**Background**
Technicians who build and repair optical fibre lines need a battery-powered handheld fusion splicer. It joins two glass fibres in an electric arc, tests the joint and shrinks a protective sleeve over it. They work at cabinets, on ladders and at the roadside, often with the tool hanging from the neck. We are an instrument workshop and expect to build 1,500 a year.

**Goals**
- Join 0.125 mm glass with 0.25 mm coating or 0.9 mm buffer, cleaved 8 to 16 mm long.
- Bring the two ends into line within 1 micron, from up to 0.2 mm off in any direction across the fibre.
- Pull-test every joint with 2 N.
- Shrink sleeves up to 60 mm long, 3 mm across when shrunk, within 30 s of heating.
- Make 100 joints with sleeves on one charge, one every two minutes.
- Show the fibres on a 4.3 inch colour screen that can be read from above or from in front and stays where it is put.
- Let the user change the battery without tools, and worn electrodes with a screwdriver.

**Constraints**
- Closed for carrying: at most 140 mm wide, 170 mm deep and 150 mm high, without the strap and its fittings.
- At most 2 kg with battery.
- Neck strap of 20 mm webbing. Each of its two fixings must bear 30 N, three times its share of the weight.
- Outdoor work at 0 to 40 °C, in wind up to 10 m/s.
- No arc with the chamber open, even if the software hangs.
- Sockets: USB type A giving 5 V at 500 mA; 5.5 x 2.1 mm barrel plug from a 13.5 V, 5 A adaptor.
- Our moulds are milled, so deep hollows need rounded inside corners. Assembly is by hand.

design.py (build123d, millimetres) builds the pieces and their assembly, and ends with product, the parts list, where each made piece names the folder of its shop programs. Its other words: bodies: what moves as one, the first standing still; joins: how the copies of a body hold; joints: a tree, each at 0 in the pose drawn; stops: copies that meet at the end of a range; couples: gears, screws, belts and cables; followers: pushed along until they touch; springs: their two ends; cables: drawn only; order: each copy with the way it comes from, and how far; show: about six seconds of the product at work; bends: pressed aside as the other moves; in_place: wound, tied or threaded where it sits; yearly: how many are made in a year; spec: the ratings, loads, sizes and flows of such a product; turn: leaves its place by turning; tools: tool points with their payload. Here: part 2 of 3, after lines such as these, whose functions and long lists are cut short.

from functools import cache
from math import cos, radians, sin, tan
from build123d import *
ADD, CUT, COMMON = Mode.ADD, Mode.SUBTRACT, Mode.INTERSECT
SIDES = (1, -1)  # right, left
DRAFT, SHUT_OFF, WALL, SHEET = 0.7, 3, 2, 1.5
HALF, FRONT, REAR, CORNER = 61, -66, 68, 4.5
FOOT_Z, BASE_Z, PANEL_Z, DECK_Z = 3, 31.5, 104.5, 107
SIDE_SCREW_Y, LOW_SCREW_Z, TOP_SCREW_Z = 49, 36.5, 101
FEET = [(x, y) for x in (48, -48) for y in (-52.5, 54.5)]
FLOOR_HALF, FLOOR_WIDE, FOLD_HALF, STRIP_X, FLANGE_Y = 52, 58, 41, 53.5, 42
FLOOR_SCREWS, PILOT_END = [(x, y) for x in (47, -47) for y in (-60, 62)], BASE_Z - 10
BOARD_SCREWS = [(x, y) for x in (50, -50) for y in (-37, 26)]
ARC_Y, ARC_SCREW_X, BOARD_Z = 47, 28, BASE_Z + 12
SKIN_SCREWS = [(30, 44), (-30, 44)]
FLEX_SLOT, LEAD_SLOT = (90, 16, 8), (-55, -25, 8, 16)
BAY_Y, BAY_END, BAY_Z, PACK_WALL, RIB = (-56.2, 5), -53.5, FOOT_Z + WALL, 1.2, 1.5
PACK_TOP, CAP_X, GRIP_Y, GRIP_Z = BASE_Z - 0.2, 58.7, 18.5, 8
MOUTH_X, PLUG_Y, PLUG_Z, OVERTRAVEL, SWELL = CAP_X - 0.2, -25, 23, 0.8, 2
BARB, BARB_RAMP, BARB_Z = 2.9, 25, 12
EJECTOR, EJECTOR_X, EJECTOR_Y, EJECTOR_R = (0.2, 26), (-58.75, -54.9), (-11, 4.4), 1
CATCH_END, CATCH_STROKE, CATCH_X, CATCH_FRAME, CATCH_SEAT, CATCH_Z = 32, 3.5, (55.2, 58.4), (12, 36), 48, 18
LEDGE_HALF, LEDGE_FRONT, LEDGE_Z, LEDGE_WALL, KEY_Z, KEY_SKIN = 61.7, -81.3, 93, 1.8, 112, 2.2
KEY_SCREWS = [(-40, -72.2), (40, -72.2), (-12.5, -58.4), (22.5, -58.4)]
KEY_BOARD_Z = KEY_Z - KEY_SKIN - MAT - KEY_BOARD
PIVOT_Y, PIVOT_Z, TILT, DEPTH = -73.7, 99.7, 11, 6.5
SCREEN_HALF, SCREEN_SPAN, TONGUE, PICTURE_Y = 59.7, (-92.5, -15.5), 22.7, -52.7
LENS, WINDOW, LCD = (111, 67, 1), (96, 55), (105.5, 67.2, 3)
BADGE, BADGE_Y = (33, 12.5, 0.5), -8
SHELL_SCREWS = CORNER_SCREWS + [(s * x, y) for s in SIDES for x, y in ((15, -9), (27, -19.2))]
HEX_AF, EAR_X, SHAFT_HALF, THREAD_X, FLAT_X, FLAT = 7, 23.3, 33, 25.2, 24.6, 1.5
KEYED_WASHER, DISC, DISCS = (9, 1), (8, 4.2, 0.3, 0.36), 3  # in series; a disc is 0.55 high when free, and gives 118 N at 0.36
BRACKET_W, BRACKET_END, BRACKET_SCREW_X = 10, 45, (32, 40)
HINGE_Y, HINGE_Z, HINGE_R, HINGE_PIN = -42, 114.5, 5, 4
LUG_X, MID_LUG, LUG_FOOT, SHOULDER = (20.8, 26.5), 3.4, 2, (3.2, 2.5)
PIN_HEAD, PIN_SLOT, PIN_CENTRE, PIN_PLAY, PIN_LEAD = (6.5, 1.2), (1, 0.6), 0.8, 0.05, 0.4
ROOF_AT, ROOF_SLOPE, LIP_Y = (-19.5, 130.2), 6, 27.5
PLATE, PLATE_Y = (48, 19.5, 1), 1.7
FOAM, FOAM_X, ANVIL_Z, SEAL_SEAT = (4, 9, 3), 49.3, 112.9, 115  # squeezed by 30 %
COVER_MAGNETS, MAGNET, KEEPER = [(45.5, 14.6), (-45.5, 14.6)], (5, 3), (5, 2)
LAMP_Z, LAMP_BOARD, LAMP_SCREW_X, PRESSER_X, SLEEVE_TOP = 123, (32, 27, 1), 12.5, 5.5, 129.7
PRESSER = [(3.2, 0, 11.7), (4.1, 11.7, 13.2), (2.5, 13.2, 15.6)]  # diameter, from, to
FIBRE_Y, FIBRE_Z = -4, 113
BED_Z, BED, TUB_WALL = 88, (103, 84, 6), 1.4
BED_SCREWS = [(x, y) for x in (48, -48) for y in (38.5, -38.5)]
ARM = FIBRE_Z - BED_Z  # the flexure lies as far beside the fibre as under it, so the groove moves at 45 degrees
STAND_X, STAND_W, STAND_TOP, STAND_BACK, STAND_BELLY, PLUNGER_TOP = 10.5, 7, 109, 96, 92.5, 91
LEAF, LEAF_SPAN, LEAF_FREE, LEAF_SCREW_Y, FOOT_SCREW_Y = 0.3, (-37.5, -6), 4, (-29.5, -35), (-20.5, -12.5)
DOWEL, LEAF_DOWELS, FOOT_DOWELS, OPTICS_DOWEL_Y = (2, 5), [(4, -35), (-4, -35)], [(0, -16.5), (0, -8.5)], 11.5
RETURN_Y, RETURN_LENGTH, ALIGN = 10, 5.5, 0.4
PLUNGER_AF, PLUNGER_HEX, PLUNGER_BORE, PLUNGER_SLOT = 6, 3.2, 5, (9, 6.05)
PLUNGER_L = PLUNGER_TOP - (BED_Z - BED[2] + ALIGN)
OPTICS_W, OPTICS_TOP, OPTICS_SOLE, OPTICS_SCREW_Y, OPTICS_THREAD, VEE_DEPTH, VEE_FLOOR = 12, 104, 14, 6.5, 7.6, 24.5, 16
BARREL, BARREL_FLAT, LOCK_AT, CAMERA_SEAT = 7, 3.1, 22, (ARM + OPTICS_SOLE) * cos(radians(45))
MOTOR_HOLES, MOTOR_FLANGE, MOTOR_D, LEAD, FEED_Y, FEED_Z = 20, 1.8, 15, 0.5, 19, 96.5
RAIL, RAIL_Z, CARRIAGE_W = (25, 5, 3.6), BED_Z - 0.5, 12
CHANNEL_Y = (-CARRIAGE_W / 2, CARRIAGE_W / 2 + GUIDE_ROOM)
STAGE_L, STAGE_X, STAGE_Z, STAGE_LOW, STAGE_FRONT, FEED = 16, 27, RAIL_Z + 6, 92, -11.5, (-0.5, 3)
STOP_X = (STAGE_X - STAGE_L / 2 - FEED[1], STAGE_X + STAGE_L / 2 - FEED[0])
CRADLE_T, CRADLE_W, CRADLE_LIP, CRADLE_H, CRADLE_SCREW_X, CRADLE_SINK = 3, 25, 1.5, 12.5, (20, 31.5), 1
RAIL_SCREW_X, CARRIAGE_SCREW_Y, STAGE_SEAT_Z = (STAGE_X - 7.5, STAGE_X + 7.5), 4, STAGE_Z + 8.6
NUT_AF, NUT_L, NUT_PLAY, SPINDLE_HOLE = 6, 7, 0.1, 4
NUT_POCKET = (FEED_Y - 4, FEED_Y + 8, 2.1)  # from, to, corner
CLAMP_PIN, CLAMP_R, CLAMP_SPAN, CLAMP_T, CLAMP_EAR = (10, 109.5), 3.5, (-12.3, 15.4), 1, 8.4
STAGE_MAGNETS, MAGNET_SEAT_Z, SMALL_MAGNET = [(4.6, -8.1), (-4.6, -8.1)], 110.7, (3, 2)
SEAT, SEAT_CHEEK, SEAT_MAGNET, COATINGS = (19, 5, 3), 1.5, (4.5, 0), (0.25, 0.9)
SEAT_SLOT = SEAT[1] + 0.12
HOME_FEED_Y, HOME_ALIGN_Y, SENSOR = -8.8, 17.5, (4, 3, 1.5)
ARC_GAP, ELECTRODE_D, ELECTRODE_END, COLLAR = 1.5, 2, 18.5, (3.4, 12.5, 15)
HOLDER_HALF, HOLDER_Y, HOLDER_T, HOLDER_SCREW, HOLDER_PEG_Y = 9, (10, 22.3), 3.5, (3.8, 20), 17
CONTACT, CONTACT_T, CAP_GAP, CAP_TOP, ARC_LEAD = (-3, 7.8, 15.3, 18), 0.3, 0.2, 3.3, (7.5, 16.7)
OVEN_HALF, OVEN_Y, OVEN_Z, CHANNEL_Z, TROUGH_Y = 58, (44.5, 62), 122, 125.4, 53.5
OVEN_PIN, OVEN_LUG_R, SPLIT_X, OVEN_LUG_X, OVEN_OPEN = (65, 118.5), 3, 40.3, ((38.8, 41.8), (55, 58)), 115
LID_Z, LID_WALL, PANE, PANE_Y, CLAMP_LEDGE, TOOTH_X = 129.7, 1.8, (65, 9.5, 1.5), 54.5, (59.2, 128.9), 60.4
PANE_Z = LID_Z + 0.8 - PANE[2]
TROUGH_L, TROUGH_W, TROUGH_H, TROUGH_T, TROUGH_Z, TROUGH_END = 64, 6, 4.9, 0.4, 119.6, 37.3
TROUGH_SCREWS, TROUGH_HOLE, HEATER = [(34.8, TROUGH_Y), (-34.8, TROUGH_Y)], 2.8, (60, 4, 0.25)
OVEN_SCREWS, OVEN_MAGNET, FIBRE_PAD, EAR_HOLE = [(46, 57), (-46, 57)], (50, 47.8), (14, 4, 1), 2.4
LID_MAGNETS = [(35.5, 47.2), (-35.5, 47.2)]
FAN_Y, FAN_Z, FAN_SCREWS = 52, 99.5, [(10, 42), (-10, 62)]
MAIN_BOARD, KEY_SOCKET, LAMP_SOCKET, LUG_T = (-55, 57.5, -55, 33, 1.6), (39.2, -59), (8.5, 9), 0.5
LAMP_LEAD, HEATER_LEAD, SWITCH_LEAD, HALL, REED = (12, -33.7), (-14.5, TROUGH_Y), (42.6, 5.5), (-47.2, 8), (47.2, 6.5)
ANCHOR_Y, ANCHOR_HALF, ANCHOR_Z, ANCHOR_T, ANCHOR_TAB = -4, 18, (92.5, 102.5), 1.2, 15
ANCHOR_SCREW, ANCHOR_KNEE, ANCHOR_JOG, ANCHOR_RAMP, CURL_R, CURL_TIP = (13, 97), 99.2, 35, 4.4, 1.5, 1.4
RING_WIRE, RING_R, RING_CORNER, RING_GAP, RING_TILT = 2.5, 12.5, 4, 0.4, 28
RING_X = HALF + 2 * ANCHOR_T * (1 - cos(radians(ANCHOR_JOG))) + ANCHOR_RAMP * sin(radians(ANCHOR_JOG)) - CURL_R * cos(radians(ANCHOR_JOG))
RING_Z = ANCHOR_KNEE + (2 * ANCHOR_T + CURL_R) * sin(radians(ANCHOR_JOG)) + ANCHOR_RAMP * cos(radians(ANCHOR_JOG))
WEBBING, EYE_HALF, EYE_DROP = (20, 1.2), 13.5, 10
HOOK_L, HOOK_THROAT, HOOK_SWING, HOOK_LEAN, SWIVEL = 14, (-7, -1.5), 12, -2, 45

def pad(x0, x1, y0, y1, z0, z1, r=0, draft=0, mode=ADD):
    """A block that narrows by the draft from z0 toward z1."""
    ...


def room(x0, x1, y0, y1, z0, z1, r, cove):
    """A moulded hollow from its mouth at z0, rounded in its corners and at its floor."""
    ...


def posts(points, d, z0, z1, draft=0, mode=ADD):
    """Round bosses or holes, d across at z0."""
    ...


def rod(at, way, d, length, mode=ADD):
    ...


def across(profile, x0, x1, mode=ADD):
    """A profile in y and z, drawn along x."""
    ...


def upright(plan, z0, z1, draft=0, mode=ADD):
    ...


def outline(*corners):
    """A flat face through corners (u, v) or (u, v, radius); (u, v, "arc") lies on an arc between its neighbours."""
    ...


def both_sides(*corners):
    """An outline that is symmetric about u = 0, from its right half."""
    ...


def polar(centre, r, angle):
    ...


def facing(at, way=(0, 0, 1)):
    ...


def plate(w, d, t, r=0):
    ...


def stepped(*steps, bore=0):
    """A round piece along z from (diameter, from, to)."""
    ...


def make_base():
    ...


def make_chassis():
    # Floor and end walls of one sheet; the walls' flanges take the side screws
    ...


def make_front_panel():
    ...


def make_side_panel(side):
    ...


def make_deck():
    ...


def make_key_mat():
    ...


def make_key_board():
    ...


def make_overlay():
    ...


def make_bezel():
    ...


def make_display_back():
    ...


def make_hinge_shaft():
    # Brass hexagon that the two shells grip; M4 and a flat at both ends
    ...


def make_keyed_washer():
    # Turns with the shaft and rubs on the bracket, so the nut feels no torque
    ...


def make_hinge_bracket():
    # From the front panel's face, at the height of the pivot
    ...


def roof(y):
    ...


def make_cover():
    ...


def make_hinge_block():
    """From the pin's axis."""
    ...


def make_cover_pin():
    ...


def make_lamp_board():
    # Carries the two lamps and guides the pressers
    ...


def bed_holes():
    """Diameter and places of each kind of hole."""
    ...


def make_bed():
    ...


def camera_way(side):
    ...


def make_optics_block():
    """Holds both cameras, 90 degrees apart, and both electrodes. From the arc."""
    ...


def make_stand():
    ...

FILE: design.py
def make_flexure(reamed=DOWEL[0]):
    """Two dowels at each end keep the stand square to the fibre."""
    x, y = LEAF_DOWELS[0]
    with BuildPart() as p:
        upright(both_sides((x + 2.2, LEAF_SPAN[0], 1), (x + 2.2, y + 2.5, 1), (STAND_W / 2, y + 2.5, 1), (STAND_W / 2, LEAF_SPAN[1], 1)), 0, LEAF)
        posts([(0, y) for y in LEAF_SCREW_Y + FOOT_SCREW_Y], 2.2, 0, LEAF, mode=CUT)
        posts(LEAF_DOWELS + FOOT_DOWELS, reamed, 0, LEAF, mode=CUT)
    return p.part

def make_plunger():
    """The micrometer's nut: its hexagon slides in the bed and cannot turn. The last steps always come from below, so its play is not felt."""
    with BuildPart() as p:
        with BuildSketch():
            RegularPolygon(PLUNGER_AF / 2, 6, major_radius=False)
        extrude(amount=PLUNGER_HEX)
        posts([(0, 0)], PLUNGER_BORE - 0.05, PLUNGER_HEX, PLUNGER_L)
        Hole(1.5)
    return p.part


def stage_profile():
    back = CLAMP_PIN[0] + CLAMP_R
    return outline((STAGE_FRONT, STAGE_LOW), (FEED_Y + 5, STAGE_LOW, 1), (FEED_Y + 5, FEED_Z + 5, 1), (back, FEED_Z + 5, 3.2), (back, FIBRE_Z, CLAMP_R), (STAGE_FRONT, FIBRE_Z))


def nut_pocket():
    """In y and z; it is open at the rear, where nut and spring go in."""
    (y0, y1, r), half = NUT_POCKET, (NUT_AF + NUT_PLAY) / 2
    return outline((y0, FEED_Z - half, r), (y1, FEED_Z - half, r), (y1, FEED_Z + half, r), (y0, FEED_Z + half, r))


def make_stage():
    """Its channel sits on the carriage, and its slot takes the fibre seat. The nut pushes on one side of the web between its two pockets, the spring on the other."""
    half, screws, floor = STAGE_L / 2, [(0, s * CARRIAGE_SCREW_Y) for s in SIDES], FIBRE_Z - SEAT[2]
    with BuildPart() as p:
        across(stage_profile(), -half, half)
        pad(-half, half, *CHANNEL_Y, STAGE_LOW, STAGE_Z, mode=CUT)
        pad(-half, half, -SEAT_SLOT / 2, SEAT_SLOT / 2, floor, FIBRE_Z, mode=CUT)
        rod((-half, FEED_Y, FEED_Z), (1, 0, 0), SPINDLE_HOLE, STAGE_L, CUT)
        for s in SIDES:
            across(nut_pocket(), s * (half - NUT_L), s * half, CUT)
        rod((-half, *CLAMP_PIN), (1, 0, 0), 2, STAGE_L, CUT)
        posts(screws, 2.4, STAGE_Z, FIBRE_Z, mode=CUT)
        posts(screws, 4.2, STAGE_SEAT_Z, FIBRE_Z, mode=CUT)
        posts(STAGE_MAGNETS, MAGNET[0] + 0.1, MAGNET_SEAT_Z, FIBRE_Z, mode=CUT)
        posts([SEAT_MAGNET], SMALL_MAGNET[0] + 0.1, floor - SMALL_MAGNET[1] - 0.1, floor, mode=CUT)
        posts([(0, HOME_FEED_Y)], SMALL_MAGNET[0] + 0.1, STAGE_LOW, STAGE_LOW + SMALL_MAGNET[1], mode=CUT)
    return p.part


def groove_depth(coating):
    """Of a 90 degree groove that holds the fibre's axis level with its rim."""
    return coating / 2 / sin(radians(45))


def make_fibre_seat():
    """One face is grooved for 0.25 coating, the other for 0.9 buffer; it is turned over by hand. The notches in its cheeks lead the fibre in."""
    (length, w, t), up = SEAT, SEAT_CHEEK
    with BuildPart() as p:
        pad(-length / 2, length / 2, -w / 2, w / 2, -t - up, up)
        for coating, face, way in zip(COATINGS, (0, -t), SIDES):
            pad(-STAGE_L / 2 - 0.05, STAGE_L / 2 + 0.05, -w, w, face, face + way * up, mode=CUT)
            deep = groove_depth(coating)
            across(both_sides((0, face - way * deep), (deep + up, face + way * up)), -length, length, CUT)
    return p.part


def make_clamp_lid():
    """Magnetic stainless sheet, from its pin; the tail meets the stage when it is open."""
    t, r, z = CLAMP_T, CLAMP_R, FIBRE_Z + 1 - CLAMP_PIN[1]
    with BuildPart() as p:
        pad(-CLAMP_EAR - t, CLAMP_EAR + t, -r, r, -r, z + t)
        fillet(p.edges().filter_by(Axis.Y).group_by(Axis.Z)[-1], 2 * t)
        with BuildPart(mode=CUT):
            pad(-CLAMP_EAR, CLAMP_EAR, -r, r, -r, z)
            fillet(edges().filter_by(Axis.Y).group_by(Axis.Z)[-1], t)
        across(outline((-r, 0), (0, -r, "arc"), (r, 0), (r, z + t), (-r, z + t)), -HALF, HALF, COMMON)
        rod((-HALF, 0, 0), (1, 0, 0), 2.2, 2 * HALF, CUT)
        pad(t - CLAMP_EAR, CLAMP_EAR - t, CLAMP_SPAN[0] - CLAMP_PIN[0], CLAMP_SPAN[1] - CLAMP_PIN[0], z, z + t, 1)
    return p.part


def make_cradle():
    """Carries a feed motor on a milled face; its two legs are the stage's stops, and the thin one seats the feed spring. On the bed, under the motor's axis."""
    t, (x0, x1), lip, half = CRADLE_T, STOP_X, CRADLE_LIP, CRADLE_W / 2
    with BuildPart() as p:
        pad(x0 - lip, x1 + t, -half, half, 0, CRADLE_H)
        pad(x0, x1, -half, half, t, CRADLE_H, mode=CUT)
        posts([(x, 0) for x in CRADLE_SCREW_X], 2, 0, t, mode=CUT)
        for y, d in ((0, SPINDLE_HOLE), (MOTOR_HOLES / 2, 2), (-MOTOR_HOLES / 2, 2)):
            rod((x1, y, FEED_Z - BED_Z), (1, 0, 0), d, t, CUT)
    return p.part


def electrode_seat(play):
    """From the electrode's axis; the collar's pocket sets the arc gap."""
    rod((0, 0, 0), (0, 1, 0), ELECTRODE_D + play, ELECTRODE_END + 0.3, CUT)
    rod((0, COLLAR[1] - 0.05, 0), (0, 1, 0), COLLAR[0] + 0.1 + play, COLLAR[2] - COLLAR[1] + 0.1, CUT)
    for end in (OPTICS_TOP - FIBRE_Z, CAP_TOP):
        posts([(s * HOLDER_SCREW[0], HOLDER_SCREW[1]) for s in SIDES], 2.2, 0, end, -0.6, CUT)


def make_electrode_holder():
    """Two pegs set it on the arc; its legs give 8 mm of air and 10 of creepage to the optics block."""
    foot, (x, y) = OPTICS_TOP - FIBRE_Z, ARC_LEAD
    with BuildPart() as p:
        pad(-HOLDER_HALF, HOLDER_HALF, *HOLDER_Y, 0, -HOLDER_T, 1, 1)
        for s in SIDES:
            pad(s * 1.6, s * OPTICS_W / 2, HOLDER_PEG_Y - 1.5, HOLDER_Y[1] - 0.1, -HOLDER_T, foot, 0.5, 0.5)
        posts([(s * HOLDER_SCREW[0], HOLDER_PEG_Y) for s in SIDES], DOWEL[0] - 0.04, foot, foot - 2.5)
        pad(x - 1, HOLDER_HALF + 1, y - 1, y + 1, -HOLDER_T, 0, draft=1, mode=CUT)  # for the lead
        electrode_seat(0)
    return p.part


def make_electrode_cap():
    """Covers the electrode's tail and the contact; it stands on its heel, and its screws press the contact down."""
    x0, x1, y0, y1 = CONTACT
    with BuildPart() as p:
        pad(-HOLDER_HALF, HOLDER_HALF, *HOLDER_Y, CAP_GAP, CAP_TOP, 1, 1)
        pad(-OPTICS_W / 2, OPTICS_W / 2, HOLDER_Y[1] - 1, HOLDER_Y[1], CAP_GAP, 0)
        pad(x0 - 0.1, x1 + 0.1, y0 - 0.4, y1 + 0.1, CAP_GAP, ELECTRODE_D / 2 + CONTACT_T, 0.5, mode=CUT)
        electrode_seat(0.3)
    return p.part


def make_contact():
    """The cap squeezes it onto the electrode; the lead is soldered under its tail."""
    with BuildPart() as p:
        pad(*CONTACT, 0, CONTACT_T, 0.5)
    return p.part


# Oven

def oven_ear(x0, x1, top):
    """A hinge ear that hangs from a lid."""
    y, z, r = *OVEN_PIN, OVEN_LUG_R - 0.4
    with BuildPart() as p:
        across(outline((y - r, z), (y, z - r, "arc"), (y + r, z), (y + r + 0.3, top), (y - r - 0.2, top)), x0, x1)
        pad(x0, x1, y - 10, y + 10, top, z - r, draft=0.5, mode=COMMON)
    add(p.part)

def make_oven_body():
    (y0, y1), (y, z), r = OVEN_Y, OVEN_PIN, OVEN_LUG_R
    magnets = [(s * OVEN_MAGNET[0], OVEN_MAGNET[1]) for s in SIDES]
    with BuildPart() as p:
        pad(-OVEN_HALF, OVEN_HALF, y0, y1, DECK_Z, OVEN_Z, draft=0.5)
        pad(-52, 52, y0 - 6, y0 + WALL, DECK_Z, DECK_Z + 1.5, 1)
        fillet(p.edges().filter_by(Axis.X).sort_by_distance((0, y0, DECK_Z + 1.5))[0], 0.7)
        pad(1 - SPLIT_X, SPLIT_X - 1, y0 + 0.15, y1 - 0.15, OVEN_Z, CHANNEL_Z, draft=0.5)
        for s in SIDES:
            pad(s * SPLIT_X, s * 51, y0 - 0.8, y0 + 1, DECK_Z, DECK_Z + 8, draft=1)
            across(outline((56.3, 119.4), (51.3, 112.5), (52.2, 112), polar(OVEN_PIN, r + 1.2, 250), (*polar(OVEN_PIN, r + 1.2, 220), "arc"), polar(OVEN_PIN, r + 1.2, 190)),
                   s * (OVEN_HALF - 1), s * TOOTH_X)  # the tooth stands still, below the fibre
            for x0, x1 in OVEN_LUG_X:
                with BuildPart():
                    across(outline((y1 - 1, DECK_Z), (y + r + 0.1, DECK_Z), (y + r, z), (*polar(OVEN_PIN, r, 45), "arc"), (y, z + r), (y1 - 1, z + r)), -HALF, HALF)
                    pad(s * x0, s * x1, y0, y + 10, DECK_Z, OVEN_Z, draft=0.5, mode=COMMON)
        for x, top in ((OVEN_HALF - WALL, OVEN_Z), (TROUGH_END + 0.1, CHANNEL_Z)):
            room(-x, x, y0 + WALL, y1 - WALL, DECK_Z, top - WALL, 1.5, WALL / 2)
        posts(OVEN_SCREWS, 6.6, OVEN_Z - WALL, DECK_Z, 0.5)
        posts(OVEN_SCREWS, 2.4, DECK_Z, OVEN_Z - WALL, 0.5, CUT)
        for places, top in ((magnets, OVEN_Z), (LID_MAGNETS, CHANNEL_Z)):
            posts(places, 4.9, top - WALL, top - WALL - 1.3)
            posts(places, SMALL_MAGNET[0] + 0.1, top - SMALL_MAGNET[1], top, mode=CUT)
        for s in SIDES:  # the channel's ends carry the trough
            pad(s * (TROUGH_L / 2 + 0.3), s * (TROUGH_END + 1.5), TROUGH_Y - 5, TROUGH_Y + 5, CHANNEL_Z - WALL, TROUGH_Z - WALL, draft=0.5)
        posts(TROUGH_SCREWS, 4.6, TROUGH_Z - WALL, TROUGH_Z - 6.6, 0.5)
        posts(TROUGH_SCREWS, 1.8, TROUGH_Z, TROUGH_Z - 6.6, 0.5, CUT)
        trough_slot()
        across(both_sides((0.6, OVEN_Z), (2.5, CHANNEL_Z)).moved(Pos(TROUGH_Y, 0)), -SPLIT_X, SPLIT_X, CUT)  # leads the fibre in
        oven_vents(CUT)
        rod((-HALF, y, z), (1, 0, 0), 2, 2 * HALF, CUT)
    return p.part


def trough_slot():
    half = TROUGH_W / 2 + TROUGH_T + HEATER[2] + 0.35
    pad(-TROUGH_END - 0.5, TROUGH_END + 0.5, TROUGH_Y - half, TROUGH_Y + half, CHANNEL_Z, TROUGH_Z, draft=SHUT_OFF, mode=CUT)


def oven_vents(mode):
    # The fan's air leaves at the rear
    for i in range(-4, 5):
        pad(7 * i - 1.75, 7 * i + 1.75, OVEN_Y[1] - 4, OVEN_Y[1] + 2, DECK_Z, DECK_Z + 8, draft=SHUT_OFF, mode=mode)


def lid_top(clamp):
    """The top line of the lid or of an end clamp, from front to rear."""
    if clamp:
        return [(40.3, LID_Z - 0.6), (41.3, LID_Z + 0.2), (43, LID_Z + 0.2), (44.5, LID_Z - 0.5), (55, LID_Z - 0.4, "arc"), (63.5, LID_Z + 2), (69.7, LID_Z - 1.2)]
    return [(42, LID_Z - 1), (43, LID_Z), (64.5, LID_Z), (69.7, LID_Z - 2)]


def lid_skin(clamp, x0, x1):
    top, low = lid_top(clamp), LID_Z - 0.5 - LID_WALL
    front, rear = top[0][0], top[-1][0]
    under = [(rear - 0.1, 124), (rear - LID_WALL, 124), (rear - LID_WALL - 0.1, low - 0.8), (63.5, low + (1.7 if clamp else 0.4)), (56, low + 0.2), (front + LID_WALL + 0.1, low),
             (front + LID_WALL, low - 1.4), (front + 0.1, low - 1.4)]
    across(outline(*top, *under), x0, x1)
    pad(x0, x1, 30, 80, LID_Z + 3, 120, draft=0.5, mode=COMMON)


def make_oven_lid():
    x, (w, d, _) = SPLIT_X - 0.2, PANE
    with BuildPart() as p:
        lid_skin(False, -x, x)
        with BuildPart():  # this rim shuts the channel
            pad(1.1 - x, x - 1.1, TROUGH_Y - 5.9, TROUGH_Y + 6.1, LID_Z - 1.5, CHANNEL_Z, 1.5, 0.5)
            pad(2.4 - x, x - 2.4, TROUGH_Y - 4.6, TROUGH_Y + 4.8, CHANNEL_Z, LID_Z, 0.5, 0.5, CUT)
        for u, v in LID_MAGNETS:
            pad(u - 2.7, u + 2.7, v - 4.5, v + 2.7, LID_Z - 1.5, CHANNEL_Z, 1, 1)
        posts(LID_MAGNETS, SMALL_MAGNET[0] + 0.1, CHANNEL_Z, CHANNEL_Z + SMALL_MAGNET[1] + 0.1, mode=CUT)
        pad(-w / 2 - 2.2, w / 2 + 2.2, PANE_Y - d / 2 - 2, PANE_Y + d / 2 + 2, LID_Z, LID_Z + 0.8, 3.5, 30)
        pad(-w / 2 - 0.15, w / 2 + 0.15, PANE_Y - d / 2 - 0.15, PANE_Y + d / 2 + 0.15, PANE_Z, LID_Z + 1, 2.15, mode=CUT)
        pad(-w / 2 - 0.15, w / 2 + 0.15, PANE_Y - 2.2, PANE_Y + 2.2, OVEN_Z, PANE_Z, mode=CUT)  # takes the window's gate scar at either end
        pad(1.5 - w / 2, w / 2 - 1.5, PANE_Y - d / 2 + 1.2, PANE_Y + d / 2 - 1.2, OVEN_Z, LID_Z, 1, mode=CUT)
        for k in (-20, 0, 20):  # marks for the middle and the ends of a 40 mm sleeve
            across(outline((62, LID_Z - 0.2), (62.6, LID_Z + 0.5), (64.6, LID_Z + 0.5), (68.5, LID_Z - 1.7)), k - 0.6, k + 0.6)
        for s in SIDES:
            x1 = OVEN_LUG_X[0][0] - 0.2
            oven_ear(s * (x1 - 2.2), s * x1, LID_Z - 1.5)
        rod((-HALF, *OVEN_PIN), (1, 0, 0), EAR_HOLE, 2 * HALF, CUT)
    return p.part


def clamp_ledge(side):
    """The hump stops short of the outer edge."""
    pad(side * CLAMP_LEDGE[0], side * (HALF + 5), 30, 80, CLAMP_LEDGE[1], LID_Z + 3, draft=-2, mode=CUT)


def make_oven_clamp(side):
    """The right one, or its mirror image. The notch in its cheek passes the fibre at every angle."""
    x1, (mx, my), (y, z) = HALF + 0.3, OVEN_MAGNET, OVEN_PIN
    with BuildPart() as p:
        lid_skin(True, SPLIT_X + 0.2, x1)
        with BuildPart():
            across(outline((44.3, 128), (44.6, 124.5), (46.4, 121), (51, 120.7), (51.6, 123.5), (55.8, 123.5), (56.6, 120), polar(OVEN_PIN, 3.6, 180), (*polar(OVEN_PIN, 3.6, -60), "arc"),
                           polar(OVEN_PIN, 3.6, 45), (69.4, 124), (69.4, 128), (63.5, 130), (55, 128)), OVEN_HALF, x1)
            pad(OVEN_HALF + 0.2, x1 - 0.05, 30, 80, 130, 112, draft=0.5, mode=COMMON)
        clamp_ledge(1)
        oven_ear(OVEN_LUG_X[1][0] - 2.4, OVEN_LUG_X[1][0] - 0.2, LID_Z - 0.5)
        pad(mx - FIBRE_PAD[0] / 2, mx + FIBRE_PAD[0] / 2, TROUGH_Y - 1.4, TROUGH_Y + 1.4, LID_Z - 1.5, OVEN_Z + FIBRE_PAD[2], draft=1)
        posts([OVEN_MAGNET], 5.6, LID_Z - 1.5, OVEN_Z + 0.1, 1)
        posts([OVEN_MAGNET], 3.1, OVEN_Z + 0.1, OVEN_Z + 3.1, mode=CUT)
        posts([OVEN_MAGNET], 2.2, OVEN_Z + 3.1, LID_Z - 2.5, mode=CUT)
        rod((0, y, z), (1, 0, 0), EAR_HOLE, 2 * HALF, CUT)
    return p.part if side > 0 else p.part.mirror(Plane.YZ)


def make_oven_pane():
    with BuildPart() as p:
        add(plate(*PANE, 2))
        chamfer(p.edges().group_by(Axis.Z)[-1], 0.5)
    return p.part


def channel(half, high, t, r):
    """A U section from its underside, with inner corners r."""
    return both_sides((0, 0), (half + t, 0, r + t), (half + t, high), (half, high), (half, t, r), (0, t))


def make_trough():
    # A 60 mm sleeve lies wholly inside it when the fibre is in the clamps; the wide holes let it grow as it heats
    t, w = TROUGH_T, TROUGH_W / 2
    with BuildPart() as p:
        across(channel(w, TROUGH_H, t, t), -TROUGH_L / 2, TROUGH_L / 2)
        pad(-TROUGH_END, TROUGH_END, t - w, w - t, 0, t)
        posts([(x, 0) for x, _ in TROUGH_SCREWS], TROUGH_HOLE, 0, t, mode=CUT)
    return p.part


def make_heater():
    # Bought foil, wrapped round the trough's floor and walls
    length, high, t = HEATER
    with BuildPart() as p:
        across(channel(TROUGH_W / 2 + TROUGH_T, high, t, 2 * TROUGH_T), -length / 2, length / 2)
    return p.part


# Battery. One layer of six round cells would be deeper than its bay, so the pack holds three flat ones

def pack_plan(inset):
    """The ends are thicker: the ejector presses on one, the hand on the other."""
    return BAY_END + OVERTRAVEL + 1.5 * inset, HALF - 2 * inset, BAY_Y[0] + 0.3 + inset, BAY_Y[1] - 0.3 - inset


def barb_root():
    return CATCH_X[1] - 0.85 - BARB / tan(radians(BARB_RAMP))


def make_pack_case():
    x0, x1, y0, y1 = pack_plan(0)
    with BuildPart() as p:
        pad(x0, x1, y0, y1, PACK_TOP, BAY_Z, 1, 0.5)
        fillet(p.edges().group_by(Axis.Z)[0], 0.7)  # behind the face
        pad(CAP_X - 1, x1, y0, y1, PACK_TOP, BAY_Z, 1, 0.5)
        pad(CAP_X, x1 - 0.25, y0 + 0.25, -GRIP_Y, BAY_Z, FOOT_Z)
        across(outline((-GRIP_Y, FOOT_Z), (y1, FOOT_Z), (y1, GRIP_Z), (1 - GRIP_Y, GRIP_Z)), CAP_X + 1, x1, CUT)
        with BuildPart(mode=CUT):  # slanted step in the face
            across(outline((y0, FOOT_Z), (-GRIP_Y, FOOT_Z), (-GRIP_Y, GRIP_Z), (y0, 14.5)), x1 - 1, x1)
            pad(x1 - 0.65, x1 + 5, y0 - 1, y1, 14.5, FOOT_Z, draft=-0.5, mode=COMMON)
        face = CATCH_X[1] - 0.05  # of the barb behind the catch
        upright(outline((barb_root(), y1 - 0.6), (face, y1 - 0.6), (face, y1 + BARB), (face - 0.8, y1 + BARB), (barb_root(), y1)), PACK_TOP - PACK_WALL, BARB_Z, 0.5)
        pad(x0 - 1, x1 - PACK_WALL, y0 - 1, y1 + 1, PACK_TOP - PACK_WALL, PACK_TOP, mode=CUT)  # the lid is welded onto this rim
        room(*pack_plan(PACK_WALL), PACK_TOP, BAY_Z + PACK_WALL, 1, PACK_WALL / 2)
        pack_port(CUT)
    return p.part


def pack_port(mode):
    pad(BAY_END - 1, BAY_END + 3.5, PLUG_Y - 8.6, PLUG_Y + 8.6, PACK_TOP, PLUG_Z - 1, draft=SHUT_OFF, mode=mode)


def make_pack_lid():
    (x0, x1, y0, y1), under = pack_plan(0), PACK_TOP - PACK_WALL
    with BuildPart() as p:
        pad(x0, x1 - PACK_WALL - 0.05, y0, y1, PACK_TOP, under, 1, 0.5)
        x0, x1, y0, y1 = pack_plan(PACK_WALL + 0.1)
        for y in (y0, y1 - 1):  # ribs that locate it
            pad(x0 + 1, x1 - 1, y, y + 1, under, under - 1, draft=1)
    return p.part


def ejector_corners():
    (x0, x1), (y0, y1) = EJECTOR_X, EJECTOR_Y
    return (x0, y0), (x0, y1), (x1, y1), (BAY_END + OVERTRAVEL, y0)


def make_ejector():
    # Bent 20 degrees wider than it sits, it pushes the freed pack 5 mm out with 7 N
    t, high = EJECTOR
    with BuildPart() as p:
        with BuildSketch(Plane.XY.offset(BAY_Z)):
            with BuildLine():
                FilletPolyline(*ejector_corners(), radius=EJECTOR_R + t)
                offset(amount=t, side=Side.RIGHT)
            make_face()
        extrude(amount=high, dir=(0, 0, 1))
    return p.part


def make_catch():
    """Slides toward the rear to free the pack."""
    (x0, x1), (y0, y1), top = CATCH_X, CATCH_FRAME, PACK_TOP
    front, rear, low = BAY_Y[1] + 0.2, CATCH_END - CATCH_STROKE, GRIP_Z + 0.2
    with BuildPart() as p:
        upright(outline((x1, front), (HALF - 1.3, front), (HALF - 0.3, front + 1), (HALF - 0.3, rear), (x1, rear)), low, top)
        y, z = (front + rear) / 2, (low + top) / 2
        across(outline((y - 9.5, z - 9.5), (y, z - 7.5, "arc"), (y + 9.5, z - 9.5), (y + 6.5, z, "arc"), (y + 9.5, z + 9.5), (y, z + 7.5, "arc"), (y - 9.5, z + 9.5), (y - 6.5, z, "arc")),
               HALF - 0.3, HALF + 0.3)
        pad(FLOOR_WIDE + 0.2, HALF - SHEET - 0.2, front + 1, rear, top, BASE_Z + SHEET + 1)  # runs between chassis floor and side panel
        pad(x0, x1, y0, y1, BAY_Z + 0.1, top)  # runner and spring peg
        pad(x0, x1, y0 + RIB, rear - RIB, low + RIB, top - RIB, mode=CUT)
        rod(((x0 + x1) / 2, y1, CATCH_Z), (0, 1, 0), 1.8, 8)
    return p.part


# Strap

def make_anchor():
    """The right one, about its middle; the curl shuts the ring in against the case."""
    t, ring, a = ANCHOR_T, (RING_X, RING_Z), ANCHOR_JOG
    knee = (HALF + 2 * t, ANCHOR_KNEE)
    with BuildPart() as p:
        across(anchor_plate(), HALF, HALF + t)
        with BuildSketch(Plane.XZ):
            add(outline((HALF, ANCHOR_KNEE), (*polar(knee, 2 * t, 180 - a / 2), "arc"), polar(knee, 2 * t, 180 - a), polar(ring, CURL_R, -a), (*polar(ring, CURL_R, 30), "arc"),
                        (RING_X, RING_Z + CURL_R), (RING_X - CURL_TIP, RING_Z + CURL_R), (RING_X - CURL_TIP, RING_Z + CURL_R + t), (RING_X, RING_Z + CURL_R + t),
                        (*polar(ring, CURL_R + t, 30), "arc"), polar(ring, CURL_R + t, -a), polar(knee, t, 180 - a), (*polar(knee, t, 180 - a / 2), "arc"), (HALF + t, ANCHOR_KNEE)))
        extrude(amount=ANCHOR_TAB / 2, both=True)
    return p.part


def anchor_plate(tab=0):
    """In y and z, with so much of the tab laid flat."""
    (z0, z1), y, root = ANCHOR_Z, ANCHOR_TAB / 2, ANCHOR_KNEE - 1
    with BuildSketch() as s:
        add(both_sides((ANCHOR_HALF, z0, 1), (ANCHOR_HALF, z1, 1), (y + 1.5, z1), (y + 1.5, root), (y, root), (y, ANCHOR_KNEE + tab)))
        with Locations(*[(k * ANCHOR_SCREW[0], ANCHOR_SCREW[1]) for k in SIDES]):
            Circle(1.7, mode=CUT)
    return s.sketch


def wire_loop(half, corner, gap):
    """Centre line of a D in x and y: the bar on the x axis, butted in its middle."""
    with BuildLine(mode=Mode.PRIVATE) as line:
        Line((gap / 2, 0), (half - corner, 0))
        RadiusArc((half - corner, 0), (half, -corner), corner)
        ThreePointArc((half, -corner), (0, -corner - half), (-half, -corner))
        RadiusArc((-half, -corner), (corner - half, 0), corner)
        Line((corner - half, 0), (-gap / 2, 0))
    return line.wire()


def make_ring():
    path = wire_loop(RING_R, RING_CORNER, RING_GAP)
    with BuildPart() as p:
        with BuildSketch(Plane(path @ 0, z_dir=path % 0)):
            Circle(RING_WIRE / 2)
        sweep(path=path)
    return p.part


def make_snap_hook():
    """Bought; from the middle of the ring's wire, hanging along -y."""
    with BuildPart() as p:
        across(outline((-0.7, 4.3), (3.6, 0, "arc"), (-0.7, -4.3), (-HOOK_L, -2.2), (-HOOK_L, 2.2)), -1.6, 1.6)
        across(outline((-0.7, 2.1), (1.4, 0, "arc"), (-0.7, -2.1), (-8, -2), (-11, -0.5), (-11, 0.5)), -1.6, 1.6, CUT)
        pad(-1.6, 1.6, *HOOK_THROAT, 0, -5, mode=CUT)
    return p.part


def make_hook_gate():
    """The hook's spring tongue, across its throat."""
    with BuildPart() as p:
        pad(-1.2, 1.2, *HOOK_THROAT, -2.4, -2.9)
    return p.part


def make_hook_eye():
    """The hook's swivel, its bar along x."""
    with BuildPart() as p:
        rod((0, 0, 0), (0, -1, 0), 6.5, 4)
        eye = both_sides((0, -2), (EYE_HALF, -3, 3.3), (EYE_HALF, -EYE_DROP, 3.3)).outer_wire()
        with BuildSketch(Plane(eye @ 0, z_dir=eye % 0)):
            Circle(1.3)
        sweep(path=eye)
    return p.part


def ring_place(side):
    return Pos(side * RING_X, ANCHOR_Y, RING_Z) * Rot(0, -side * RING_TILT, 0) * Rot(0, 0, 90 * side) * Rot(90, 0, 0)


def hook_place(side):
    return ring_place(side) * Pos(0, -RING_CORNER) * Rot(0, 0, HOOK_SWING * side) * Pos(0, -RING_R) * Rot(HOOK_LEAN, 0, 0)


def eye_place(side):
    return hook_place(side) * Pos(0, -HOOK_L) * Rot(0, -SWIVEL * side, 0)


def make_strap():
    w, t = WEBBING
    eye = eye_place(1) * Pos(0, -EYE_DROP)
    start = Plane(eye * Pos(0, -2) * Rot(90, 0, 0))
    with BuildPart() as p:
        add(stepped((3 + 2 * t, -w / 2, w / 2), bore=3).moved(eye * Rot(0, 90, 0)))
        with BuildSketch(start, start.offset(5), Plane((86, 22, 56), (0.4, 0.7, 0.6), (-0.2, 0.7, -0.68)), Plane((68, 62, 29), (0, 0.2, 1), (-0.6, 0.8, -0.16)),
                         Plane((52, 73, 28), (0, 0, 1), (-1, 0, 0)), Plane((0, 73, 28), (0, 0, 1), (-1, 0, 0))):
            Rectangle(w - 0.2, t)
        loft(ruled=True)
        mirror(about=Plane.YZ)
    return p.part


# Bought parts, to their outside sizes

@cache
def screw(d, length, head, high):
    with BuildPart() as p:
        add(stepped((d, -length, 0), (head, 0, high)))
        fillet(p.edges().group_by(Axis.Z)[-1], high * 0.4)
        with BuildSketch(Plane.XY.offset(high)):
            RegularPolygon(d * 0.36, 6)
        extrude(amount=-high * 0.6, mode=CUT)
    return p.part


def make_nut(d, flats, high, collar=0):
    with BuildPart() as p:
        with BuildSketch():
            RegularPolygon(flats / 2, 6, major_radius=False)
        extrude(amount=high)
        posts([(0, 0)], flats - 0.4, 0, high + collar)
        Hole(d / 2)
    return p.part


def make_motor():
    with BuildPart() as p:
        with BuildSketch():
            SlotOverall(MOTOR_HOLES + 5, 7, rotation=90)
        extrude(amount=-MOTOR_FLANGE)
        posts([(0, 0)], MOTOR_D, 0, -18)
        posts([(0, 0)], 3, 0, -6, mode=CUT)
        posts([(0, s * MOTOR_HOLES / 2) for s in SIDES], 2.2, 0, -MOTOR_FLANGE, mode=CUT)
    return p.part


def make_rail():
    length, w, high = RAIL
    with BuildPart() as p:
        add(plate(*RAIL))
        for s in SIDES:
            rod((-length, s * w / 2, 2.4), (1, 0, 0), 1.2, 2 * length, CUT)
        posts([(x - STAGE_X, 0) for x in RAIL_SCREW_X], 2, 0, high, mode=CUT)
    return p.part


def make_carriage():
    with BuildPart() as p:
        pad(-7.8, 7.8, -CARRIAGE_W / 2, CARRIAGE_W / 2, 1.5, STAGE_Z - RAIL_Z)
        pad(-8, 8, -2.53, 2.53, 0, 3.65, mode=CUT)
        for s in SIDES:
            rod((-7.8, s * 2.5, 2.4), (1, 0, 0), 1.14, 15.6)
        posts([(0, s * CARRIAGE_SCREW_Y) for s in SIDES], 2, 4, STAGE_Z - RAIL_Z, mode=CUT)
    return p.part


def make_v_groove():
    """90 degree groove for 0.125 mm cladding, relieved where the coating of an 8 mm cleave begins; from the arc."""
    with BuildPart() as p:
        across(both_sides((3.5, STAND_TOP - FIBRE_Z), (3.5, -1.5), (1.5, 0), (0.09, 0), (0, -0.09)), 2.5, STAND_X + STAND_W / 2)
        pad(7.5, STAND_X + STAND_W / 2, -3.5, 3.5, -1.5, 0, mode=CUT)
    return p.part


def make_electrode():
    with BuildPart() as p:
        add(stepped((ELECTRODE_D, 4.5, ELECTRODE_END), COLLAR))
        add(Solid.make_cone(0.05, ELECTRODE_D / 2, 4.5 - ARC_GAP / 2, Plane.XY.offset(ARC_GAP / 2)))
    return p.part


def make_disc_spring():
    outer, bore, t, high = DISC
    with BuildPart() as p:
        revolve(outline((outer / 2, 0), (outer / 2, t), (bore / 2, high), (bore / 2, high - t)).moved(Plane.XZ.location))
    return p.part


def make_grommet():
    _, w, h = FLEX_SLOT
    with BuildPart() as p:
        for grow, z0, z1, mode in ((2, -1, 0, ADD), (0, 0, 2 * SHEET, ADD), (1.5, 2 * SHEET, 2 * SHEET + 1, ADD), (-3, -1, 2 * SHEET + 1, CUT)):
            with BuildSketch(Plane.XY.offset(z0)):
                SlotOverall(w + grow, h + grow)
            extrude(amount=z1 - z0, mode=mode)
    return p.part


def make_camera():
    """From the arc. Its shoulder seats on the optics block and the set screw's flat keys it; the focus ring lies under the bed."""
    with BuildPart() as p:
        add(stepped((BARREL - 0.04, 17.5, CAMERA_SEAT), (8, CAMERA_SEAT, 50), (10, 50, 53)))
        pad(BARREL_FLAT, BARREL, -BARREL, BARREL, LOCK_AT - 2, LOCK_AT + 2, mode=CUT)
        pad(-7, 7, -7, 7, 53, 59, 1)
    return p.part

def make_earth_lug():
    with BuildPart() as p:
        pad(-1.5, 1.5, 2, 9, 0, LUG_T)
        pad(-1.5, 1.5, 5, 9, LUG_T, 2.5)
        add(stepped((6.5, 0, LUG_T), bore=3.2))
    return p.part


def make_fan():
    with BuildPart() as p:
        pad(-12.5, 12.5, -12.5, 12.5, 0, -7, 2)
        Hole(11.5)
        posts([(0, 0)], 12, 0, -7)
        with PolarLocations(0, 3):
            Box(23.5, 1.5, 1.5, align=(Align.CENTER, Align.CENTER, Align.MAX))
        posts([(x, y) for x in (10, -10) for y in (10, -10)], 2.6, 0, -7, mode=CUT)
    return p.part


def make_arc_module():
    with BuildPart() as p:
        pad(-23, 23, -12, 12, 0, 20, 2)
        pad(-ARC_SCREW_X - 4, ARC_SCREW_X + 4, -5, 5, 0, 2, 2)
        posts([(s * ARC_SCREW_X, 0) for s in SIDES], 3.4, 0, 2, mode=CUT)
    return p.part


def blades(x0, x1, t, mode):
    for k in (-5, 0, 5):
        pad(x0, x1, PLUG_Y + k - t / 2, PLUG_Y + k + t / 2, PLUG_Z + 1 - t / 2, PLUG_Z + 3.5 + t / 2, mode=mode)


def make_cells():
    """Wrapped cells with their protection board and socket; the room above them takes 9 % of swelling."""
    (x0, x1, y0, y1), lid = pack_plan(PACK_WALL + 0.3), PACK_TOP - PACK_WALL
    with BuildPart() as p:
        pad(x0, x1, y0, y1, BAY_Z + PACK_WALL, lid - SWELL, 2)
        fillet(p.edges().group_by(Axis.Z)[0], 0.8)
        pad(BAY_END + OVERTRAVEL + 0.1, x0, PLUG_Y - 8, PLUG_Y + 8, PLUG_Z - 0.9, lid - 0.1)
        blades(BAY_END, BAY_END + 7.2, 0.85, CUT)
        chamfer(p.faces().sort_by(Axis.X)[0].inner_wires().edges(), 0.7)  # leads the blades in
    return p.part


def make_battery_plug():
    with BuildPart() as p:
        pad(WALL + 0.2 - HALF, BAY_END - 1.8, PLUG_Y - 10.8, PLUG_Y + 10.8, PLUG_Z, BASE_Z, 0.8)
        pad(BAY_END - 2, BAY_END - 0.2, PLUG_Y - 8.1, PLUG_Y + 8.1, PLUG_Z, BASE_Z)
        blades(BAY_END - 1, BAY_END + 6, 0.8, ADD)
    return p.part


# Small made pieces

def make_main_board():
    with BuildPart() as p:
        pad(*MAIN_BOARD[:4], 0, MAIN_BOARD[4], 2)
        posts(BOARD_SCREWS, 3.2, 0, MAIN_BOARD[4], mode=CUT)
    return p.part


def make_cover_plate():
    return plate(*PLATE, 2)


def make_badge():
    return plate(*BADGE, 1)


def make_lens():
    return plate(*LENS, 3)


def make_seal():
    return plate(*FOAM, 0.5)


def make_fibre_pad():
    return plate(*FIBRE_PAD, 0.5)


def make_feed_nut():
    # Slides in the stage and cannot turn; it only pushes, so once it backs off, the feed spring alone pulls the splice
    with BuildPart() as p:
        with BuildSketch():
            RegularPolygon(NUT_AF / 2, 6, major_radius=False)
        extrude(amount=NUT_L)
        Hole(1.5)
    return p.part


def make_keeper():
    # Soft steel under each cover magnet, so the switches see no field once the cover is open
    return stepped((KEEPER[0], 0, KEEPER[1]))


def make_presser():
    return stepped(*PRESSER)


# Springs: wire, outside, coils, free and fitted length
SPRINGS = {"feed": (0.4, 5.6, 10, 26, FEED[1] + NUT_L),  # returns the stage, and pulls the splice with at least 2 N after drag
           "stand": (0.4, 3.6, 5, 7.5, RETURN_LENGTH),
           "presser": (0.2, 3.4, 5, 4.8, SLEEVE_TOP - FIBRE_Z - PRESSER[1][2]),
           "catch": (0.35, 3, 12, 17, CATCH_SEAT - CATCH_FRAME[1])}


def make_spring(name):
    wire, outer, _, _, length = SPRINGS[name]
    return stepped((outer, 0, length), bore=outer - 2 * wire)


DISPLAY = Location((0, PIVOT_Y, PIVOT_Z), (90 - TILT, 0, 0))
ARC = Pos(0, FIBRE_Y, FIBRE_Z)
UP, DOWN, RIGHT, LEFT, FORE, AFT = (0, 0, 1), (0, 0, -1), (1, 0, 0), (-1, 0, 0), (0, -1, 0), (0, 1, 0)


def turned(side):
    return Pos(0, FIBRE_Y) * Rot(0, 0, 90 - 90 * side)


def at(x, y, z, way=UP):
    """A place in the mechanism."""
    return facing((x, FIBRE_Y + y, z), way)


if __name__ == "__main__":
    m2 = lambda length: screw(2, length, 3.8, 2)
    tapping = lambda length: screw(2.2, length, 4.2, 1.8)
    long_tapping, wafer = screw(2.9, 9.5, 5.5, 2.4), screw(3, 6, 6.5, 1)
    clinch, set_screw = stepped((4.2, -0.9, 0), (6.3, 0, 1.5), bore=3), stepped((2, -3, 0))
    magnet, small_magnet, dowel = (stepped((d, 0, length)) for d, length in (MAGNET, SMALL_MAGNET, DOWEL))
    holes, lug, sensor = bed_holes(), make_earth_lug(), plate(*SENSOR)
    shaft, stack = DISPLAY * Rot(0, 90, 0) * Rot(0, 0, 90), EAR_X + SHEET + KEYED_WASHER[1]
    motor, under, lamp_y = make_motor(), BED_Z - BED[2], LAMP_Z + LAMP_BOARD[2]
    feed_motors = [Plane((s * (STOP_X[1] + CRADLE_T), FIBRE_Y + FEED_Y, FEED_Z), (0, 0, s), (-s, 0, 0)).location for s in SIDES]
    align_motors = [turned(s) * Pos(STAND_X, ARM, under) for s in SIDES]
    assembly = Compound(children=[
        Pos() * make_base(),  # Base-1
        *[Pos(x, y, FOOT_Z) * stepped((10, -3, 0)) for x, y in FEET],  # Foot
        Pos() * make_pack_case(),  # Pack case-1
        Pos() * make_pack_lid(),  # Pack lid-1
        Pos() * make_cells(),  # Cells-1
        Pos() * make_battery_plug(),  # Battery plug-1
        Pos() * make_ejector(),  # Ejector spring-1
        Pos() * make_catch(),  # Battery catch-1
        facing((sum(CATCH_X) / 2, CATCH_FRAME[1], CATCH_Z), (0, 1, 0)) * make_spring("catch"),  # Catch spring-1
        Pos() * make_chassis(),  # Chassis-1
        *[Pos(x, y, BASE_Z + SHEET) * long_tapping for x, y in FLOOR_SCREWS],  # Floor screw
        *[Pos(x, y, BASE_Z) * stepped((4.2, 0, 12), bore=3) for x, y in BOARD_SCREWS],  # Standoff
        *[facing((s * (HALF - 2 * SHEET), k * SIDE_SCREW_Y, LOW_SCREW_Z), (-s, 0, 0)) * clinch for s in SIDES for k in SIDES],  # Clinch nut
        *[facing((x, FRONT + 2 * SHEET, z), (0, 1, 0)) * clinch for x, z in SKIN_SCREWS],  # Clinch nut
        *[facing((s * ARC_SCREW_X, ARC_Y, BASE_Z), DOWN) * clinch for s in SIDES],  # Clinch nut
        *[facing((s * (HALF - SHEET), ANCHOR_Y + k * ANCHOR_SCREW[0], ANCHOR_SCREW[1]), (-s, 0, 0)) * clinch for s in SIDES for k in SIDES],  # Clinch nut
        *[facing((s * x, FRONT - SHEET, PIVOT_Z), FORE) * clinch for s in SIDES for x in BRACKET_SCREW_X],  # Clinch nut
        Pos(0, 0, BOARD_Z) * make_main_board(),  # Main board-1
        Pos(*BOARD_SCREWS[3], BOARD_Z + MAIN_BOARD[4]) * lug,  # Earth lug-1
        *[Pos(x, y, BOARD_Z + MAIN_BOARD[4] + LUG_T * (n == 3)) * screw(3, 6, 5.6, 2.4) for n, (x, y) in enumerate(BOARD_SCREWS)],  # Board screw
        Pos(0, ARC_Y, BASE_Z + SHEET) * make_arc_module(),  # Arc module-1
        *[Pos(s * ARC_SCREW_X, ARC_Y, BASE_Z + SHEET + 2) * screw(3, 6, 5.6, 2.4) for s in SIDES],  # Board screw
        Pos() * make_front_panel(),  # Front panel-1
        Plane((0, FRONT, FLEX_SLOT[0]), RIGHT, AFT).location * make_grommet(),  # Grommet-1
        Pos() * make_side_panel(1),  # Right panel-1
        Pos() * make_side_panel(-1),  # Left panel-1
        *[facing((s * HALF, k * SIDE_SCREW_Y, z), (s, 0, 0)) * wafer for s in SIDES for k in SIDES for z in (LOW_SCREW_Z, TOP_SCREW_Z)],  # Panel screw
        *[facing((x, FRONT, z), (0, -1, 0)) * wafer for x, z in SKIN_SCREWS],  # Panel screw
        *[Pos(0, ANCHOR_Y) * Rot(0, 0, 90 - 90 * s) * make_anchor() for s in SIDES],  # Strap anchor
        *[facing((s * (HALF + ANCHOR_T), ANCHOR_Y + k * ANCHOR_SCREW[0], ANCHOR_SCREW[1]), (s, 0, 0)) * screw(3, 5, 5.6, 2.4) for s in SIDES for k in SIDES],  # Anchor screw
        *[ring_place(s) * make_ring() for s in SIDES],  # D ring
        *[hook_place(s) * make_snap_hook() for s in SIDES],  # Snap hook
        *[hook_place(s) * make_hook_gate() for s in SIDES],  # Hook gate
        *[eye_place(s) * make_hook_eye() for s in SIDES],  # Hook eye
        Pos() * make_strap(),  # Strap-1

        DISPLAY * make_bezel(),  # Bezel-1
        DISPLAY * Rot(0, 180, 0) * make_display_back(),  # Display back-1
        DISPLAY * Pos(0, PICTURE_Y - 2.5, DEPTH - LENS[2] - WALL - LCD[2]) * plate(*LCD),  # LCD-1
        DISPLAY * Pos(0, PICTURE_Y, DEPTH - LENS[2]) * make_lens(),  # Lens-1
        DISPLAY * Pos(0, BADGE_Y, DEPTH - BADGE[2]) * make_badge(),  # Badge-1
        *[DISPLAY * facing((x, y, -4.4), DOWN) * tapping(6.5) for x, y in SHELL_SCREWS],  # Shell screw
        shaft * make_hinge_shaft(),  # Hinge shaft-1
        *[Pos(0, FRONT, PIVOT_Z) * Rot(0, 90 - 90 * s, 0) * make_hinge_bracket() for s in SIDES],  # Hinge bracket
        *[shaft * Rot(90 - 90 * s, 0, 0) * Pos(0, 0, EAR_X + SHEET) * make_keyed_washer() for s in SIDES],  # Keyed washer
        *[facing((s * (stack + (k + k % 2) * DISC[3]), PIVOT_Y, PIVOT_Z), (s * (-1) ** k, 0, 0)) * make_disc_spring() for s in SIDES for k in range(DISCS)],  # Disc spring
        *[facing((s * (stack + DISCS * DISC[3]), PIVOT_Y, PIVOT_Z), (s, 0, 0)) * make_nut(4, 7, 3.2, 1.8) for s in SIDES],  # Lock nut
        *[facing((s * x, FRONT + 2 * SHEET, PIVOT_Z), (0, 1, 0)) * screw(3, 6, 5.7, 1.65) for s in SIDES for x in BRACKET_SCREW_X],  # Bracket screw

        Pos() * make_deck(),  # Deck-1
        *[facing((s * (HALF - 2 * SHEET - 0.05), k * SIDE_SCREW_Y, TOP_SCREW_Z), (s, 0, 0)) * stepped((4, -4, 0), bore=3) for s in SIDES for k in SIDES],  # Insert
        Pos() * make_key_mat(),  # Key mat-1
        Pos(0, 0, KEY_BOARD_Z) * make_key_board(),  # Key board-1
        *[facing((x, y, KEY_BOARD_Z), DOWN) * screw(1.7, 4.5, 3.2, 1.4) for x, y in KEY_SCREWS],  # Key screw
        Pos(0, 0, KEY_Z) * make_overlay(),  # Overlay-1
        Pos(0, FAN_Y, FAN_Z) * make_fan(),  # Fan-1
        *[facing((x, y, FAN_Z - 7), DOWN) * tapping(13) for x, y in FAN_SCREWS],  # Fan screw
        Pos(*HALL, DECK_Z) * Rot(0, 0, 90) * sensor,  # Hall switch-1
        Pos(*REED, DECK_Z) * plate(2.5, 7, 2),  # Reed switch-1
        *[Pos(x, y, DECK_Z) * make_keeper() for x, y in COVER_MAGNETS],  # Keeper
        *[Pos(x, y, DECK_Z + 2.2) * magnet for x, y in COVER_MAGNETS],  # Cover magnet
        *[Pos(s * FOAM_X, FIBRE_Y, SEAL_SEAT - FOAM[2]) * make_seal() for s in SIDES],  # Inlet seal

        Pos(0, HINGE_Y, HINGE_Z) * make_hinge_block(),  # Hinge block-1
        *[facing((x, HINGE_Y, PANEL_Z), DOWN) * m2(6) for x in (sum(LUG_X) / 2, 0, -sum(LUG_X) / 2)],  # Hinge screw
        Pos(0, HINGE_Y, HINGE_Z) * Rot(0, 90, 0) * Rot(0, 0, 30) * make_cover_pin(),  # Cover pin-1
        *[facing((s * sum(LUG_X) / 2, HINGE_Y - (HINGE_PIN - PIN_PLAY) / 2 - 3, HINGE_Z), (0, -1, 0)) * set_screw for s in SIDES],  # Set screw
        Pos() * make_cover(),  # Wind cover-1
        Pos(0, PLATE_Y, roof(PLATE_Y)) * Rot(ROOF_SLOPE, 0, 0) * make_cover_plate(),  # Cover plate-1
        at(0, 0, lamp_y) * Rot(180, 0, 0) * make_lamp_board(),  # Lamp board-1
        *[at(s * LAMP_SCREW_X, 0, LAMP_Z, DOWN) * tapping(6.5) for s in SIDES],  # Lamp screw
        *[at(s * PRESSER_X, 0, FIBRE_Z) * make_presser() for s in SIDES],  # Presser
        *[at(s * PRESSER_X, 0, FIBRE_Z + PRESSER[1][2]) * make_spring("presser") for s in SIDES],  # Presser spring

        at(0, 0, BED_Z) * make_bed(),  # Bed-1
        *[at(x, y, under, DOWN) * screw(2.9, 16, 5.5, 2.4) for x, y in BED_SCREWS],  # Bed screw
        *[at(x, y, BED_Z - DOWEL[1] / 2) * dowel for x, y in holes["dowels"][1]],  # Dowel
        *[turned(s) * Pos(STAND_X + x, y, BED_Z - 1.2) * dowel for s in SIDES for x, y in FOOT_DOWELS],  # Dowel
        *[at(s * (STAGE_X + 1.5), HOME_FEED_Y, BED_Z) * sensor for s in SIDES],  # Home sensor
        *[turned(s) * Pos(STAND_X, HOME_ALIGN_Y, BED_Z) * sensor for s in SIDES],  # Home sensor
        *[at(s * STAGE_X, HOME_FEED_Y, STAGE_LOW) * small_magnet for s in SIDES],  # Home magnet
        *[turned(s) * Pos(STAND_X, HOME_ALIGN_Y, STAND_BELLY) * small_magnet for s in SIDES],  # Home magnet
        ARC * make_optics_block(),  # Optics block-1
        Plane((0, FIBRE_Y + OPTICS_SCREW_Y, under), FORE, DOWN).location * lug,  # Earth lug-2
        *[at(0, s * OPTICS_SCREW_Y, under - LUG_T * (s > 0), DOWN) * screw(3, 12, 5.5, 3) for s in SIDES],  # Optics screw
        *[ARC * Plane((0, 0, 0), (1, 0, 0), camera_way(s)).location * make_camera() for s in SIDES],  # Camera
        *[ARC * facing(camera_way(s) * LOCK_AT + (BARREL_FLAT + 3, 0, 0), (1, 0, 0)) * set_screw for s in SIDES],  # Set screw
        *[turned(s) * Pos(0, 0, FIBRE_Z) * make_electrode_holder() for s in SIDES],  # Electrode holder
        *[at(0, 0, FIBRE_Z, (0, s, 0)) * make_electrode() for s in SIDES],  # Electrode
        *[turned(s) * Pos(0, 0, FIBRE_Z + ELECTRODE_D / 2) * make_contact() for s in SIDES],  # Electrode contact
        *[turned(s) * Pos(0, 0, FIBRE_Z) * make_electrode_cap() for s in SIDES],  # Electrode cap
        *[at(k * HOLDER_SCREW[0], s * HOLDER_SCREW[1], FIBRE_Z + CAP_TOP) * screw(2, 16, 4, 1.6) for s in SIDES for k in SIDES],  # Cap screw
        *[turned(s) * Pos(STAND_X, 0, BED_Z) * make_flexure() for s in SIDES],  # Flexure
        *[turned(s) * Pos(STAND_X, 0, 0) * make_stand() for s in SIDES],  # Groove stand
        *[turned(s) * Pos(0, 0, FIBRE_Z) * make_v_groove() for s in SIDES],  # V groove
        *[turned(s) * facing((STAND_X, y, BED_Z), DOWN) * screw(2, 5, 4, 1.6) for s in SIDES for y in FOOT_SCREW_Y],  # Flexure screw
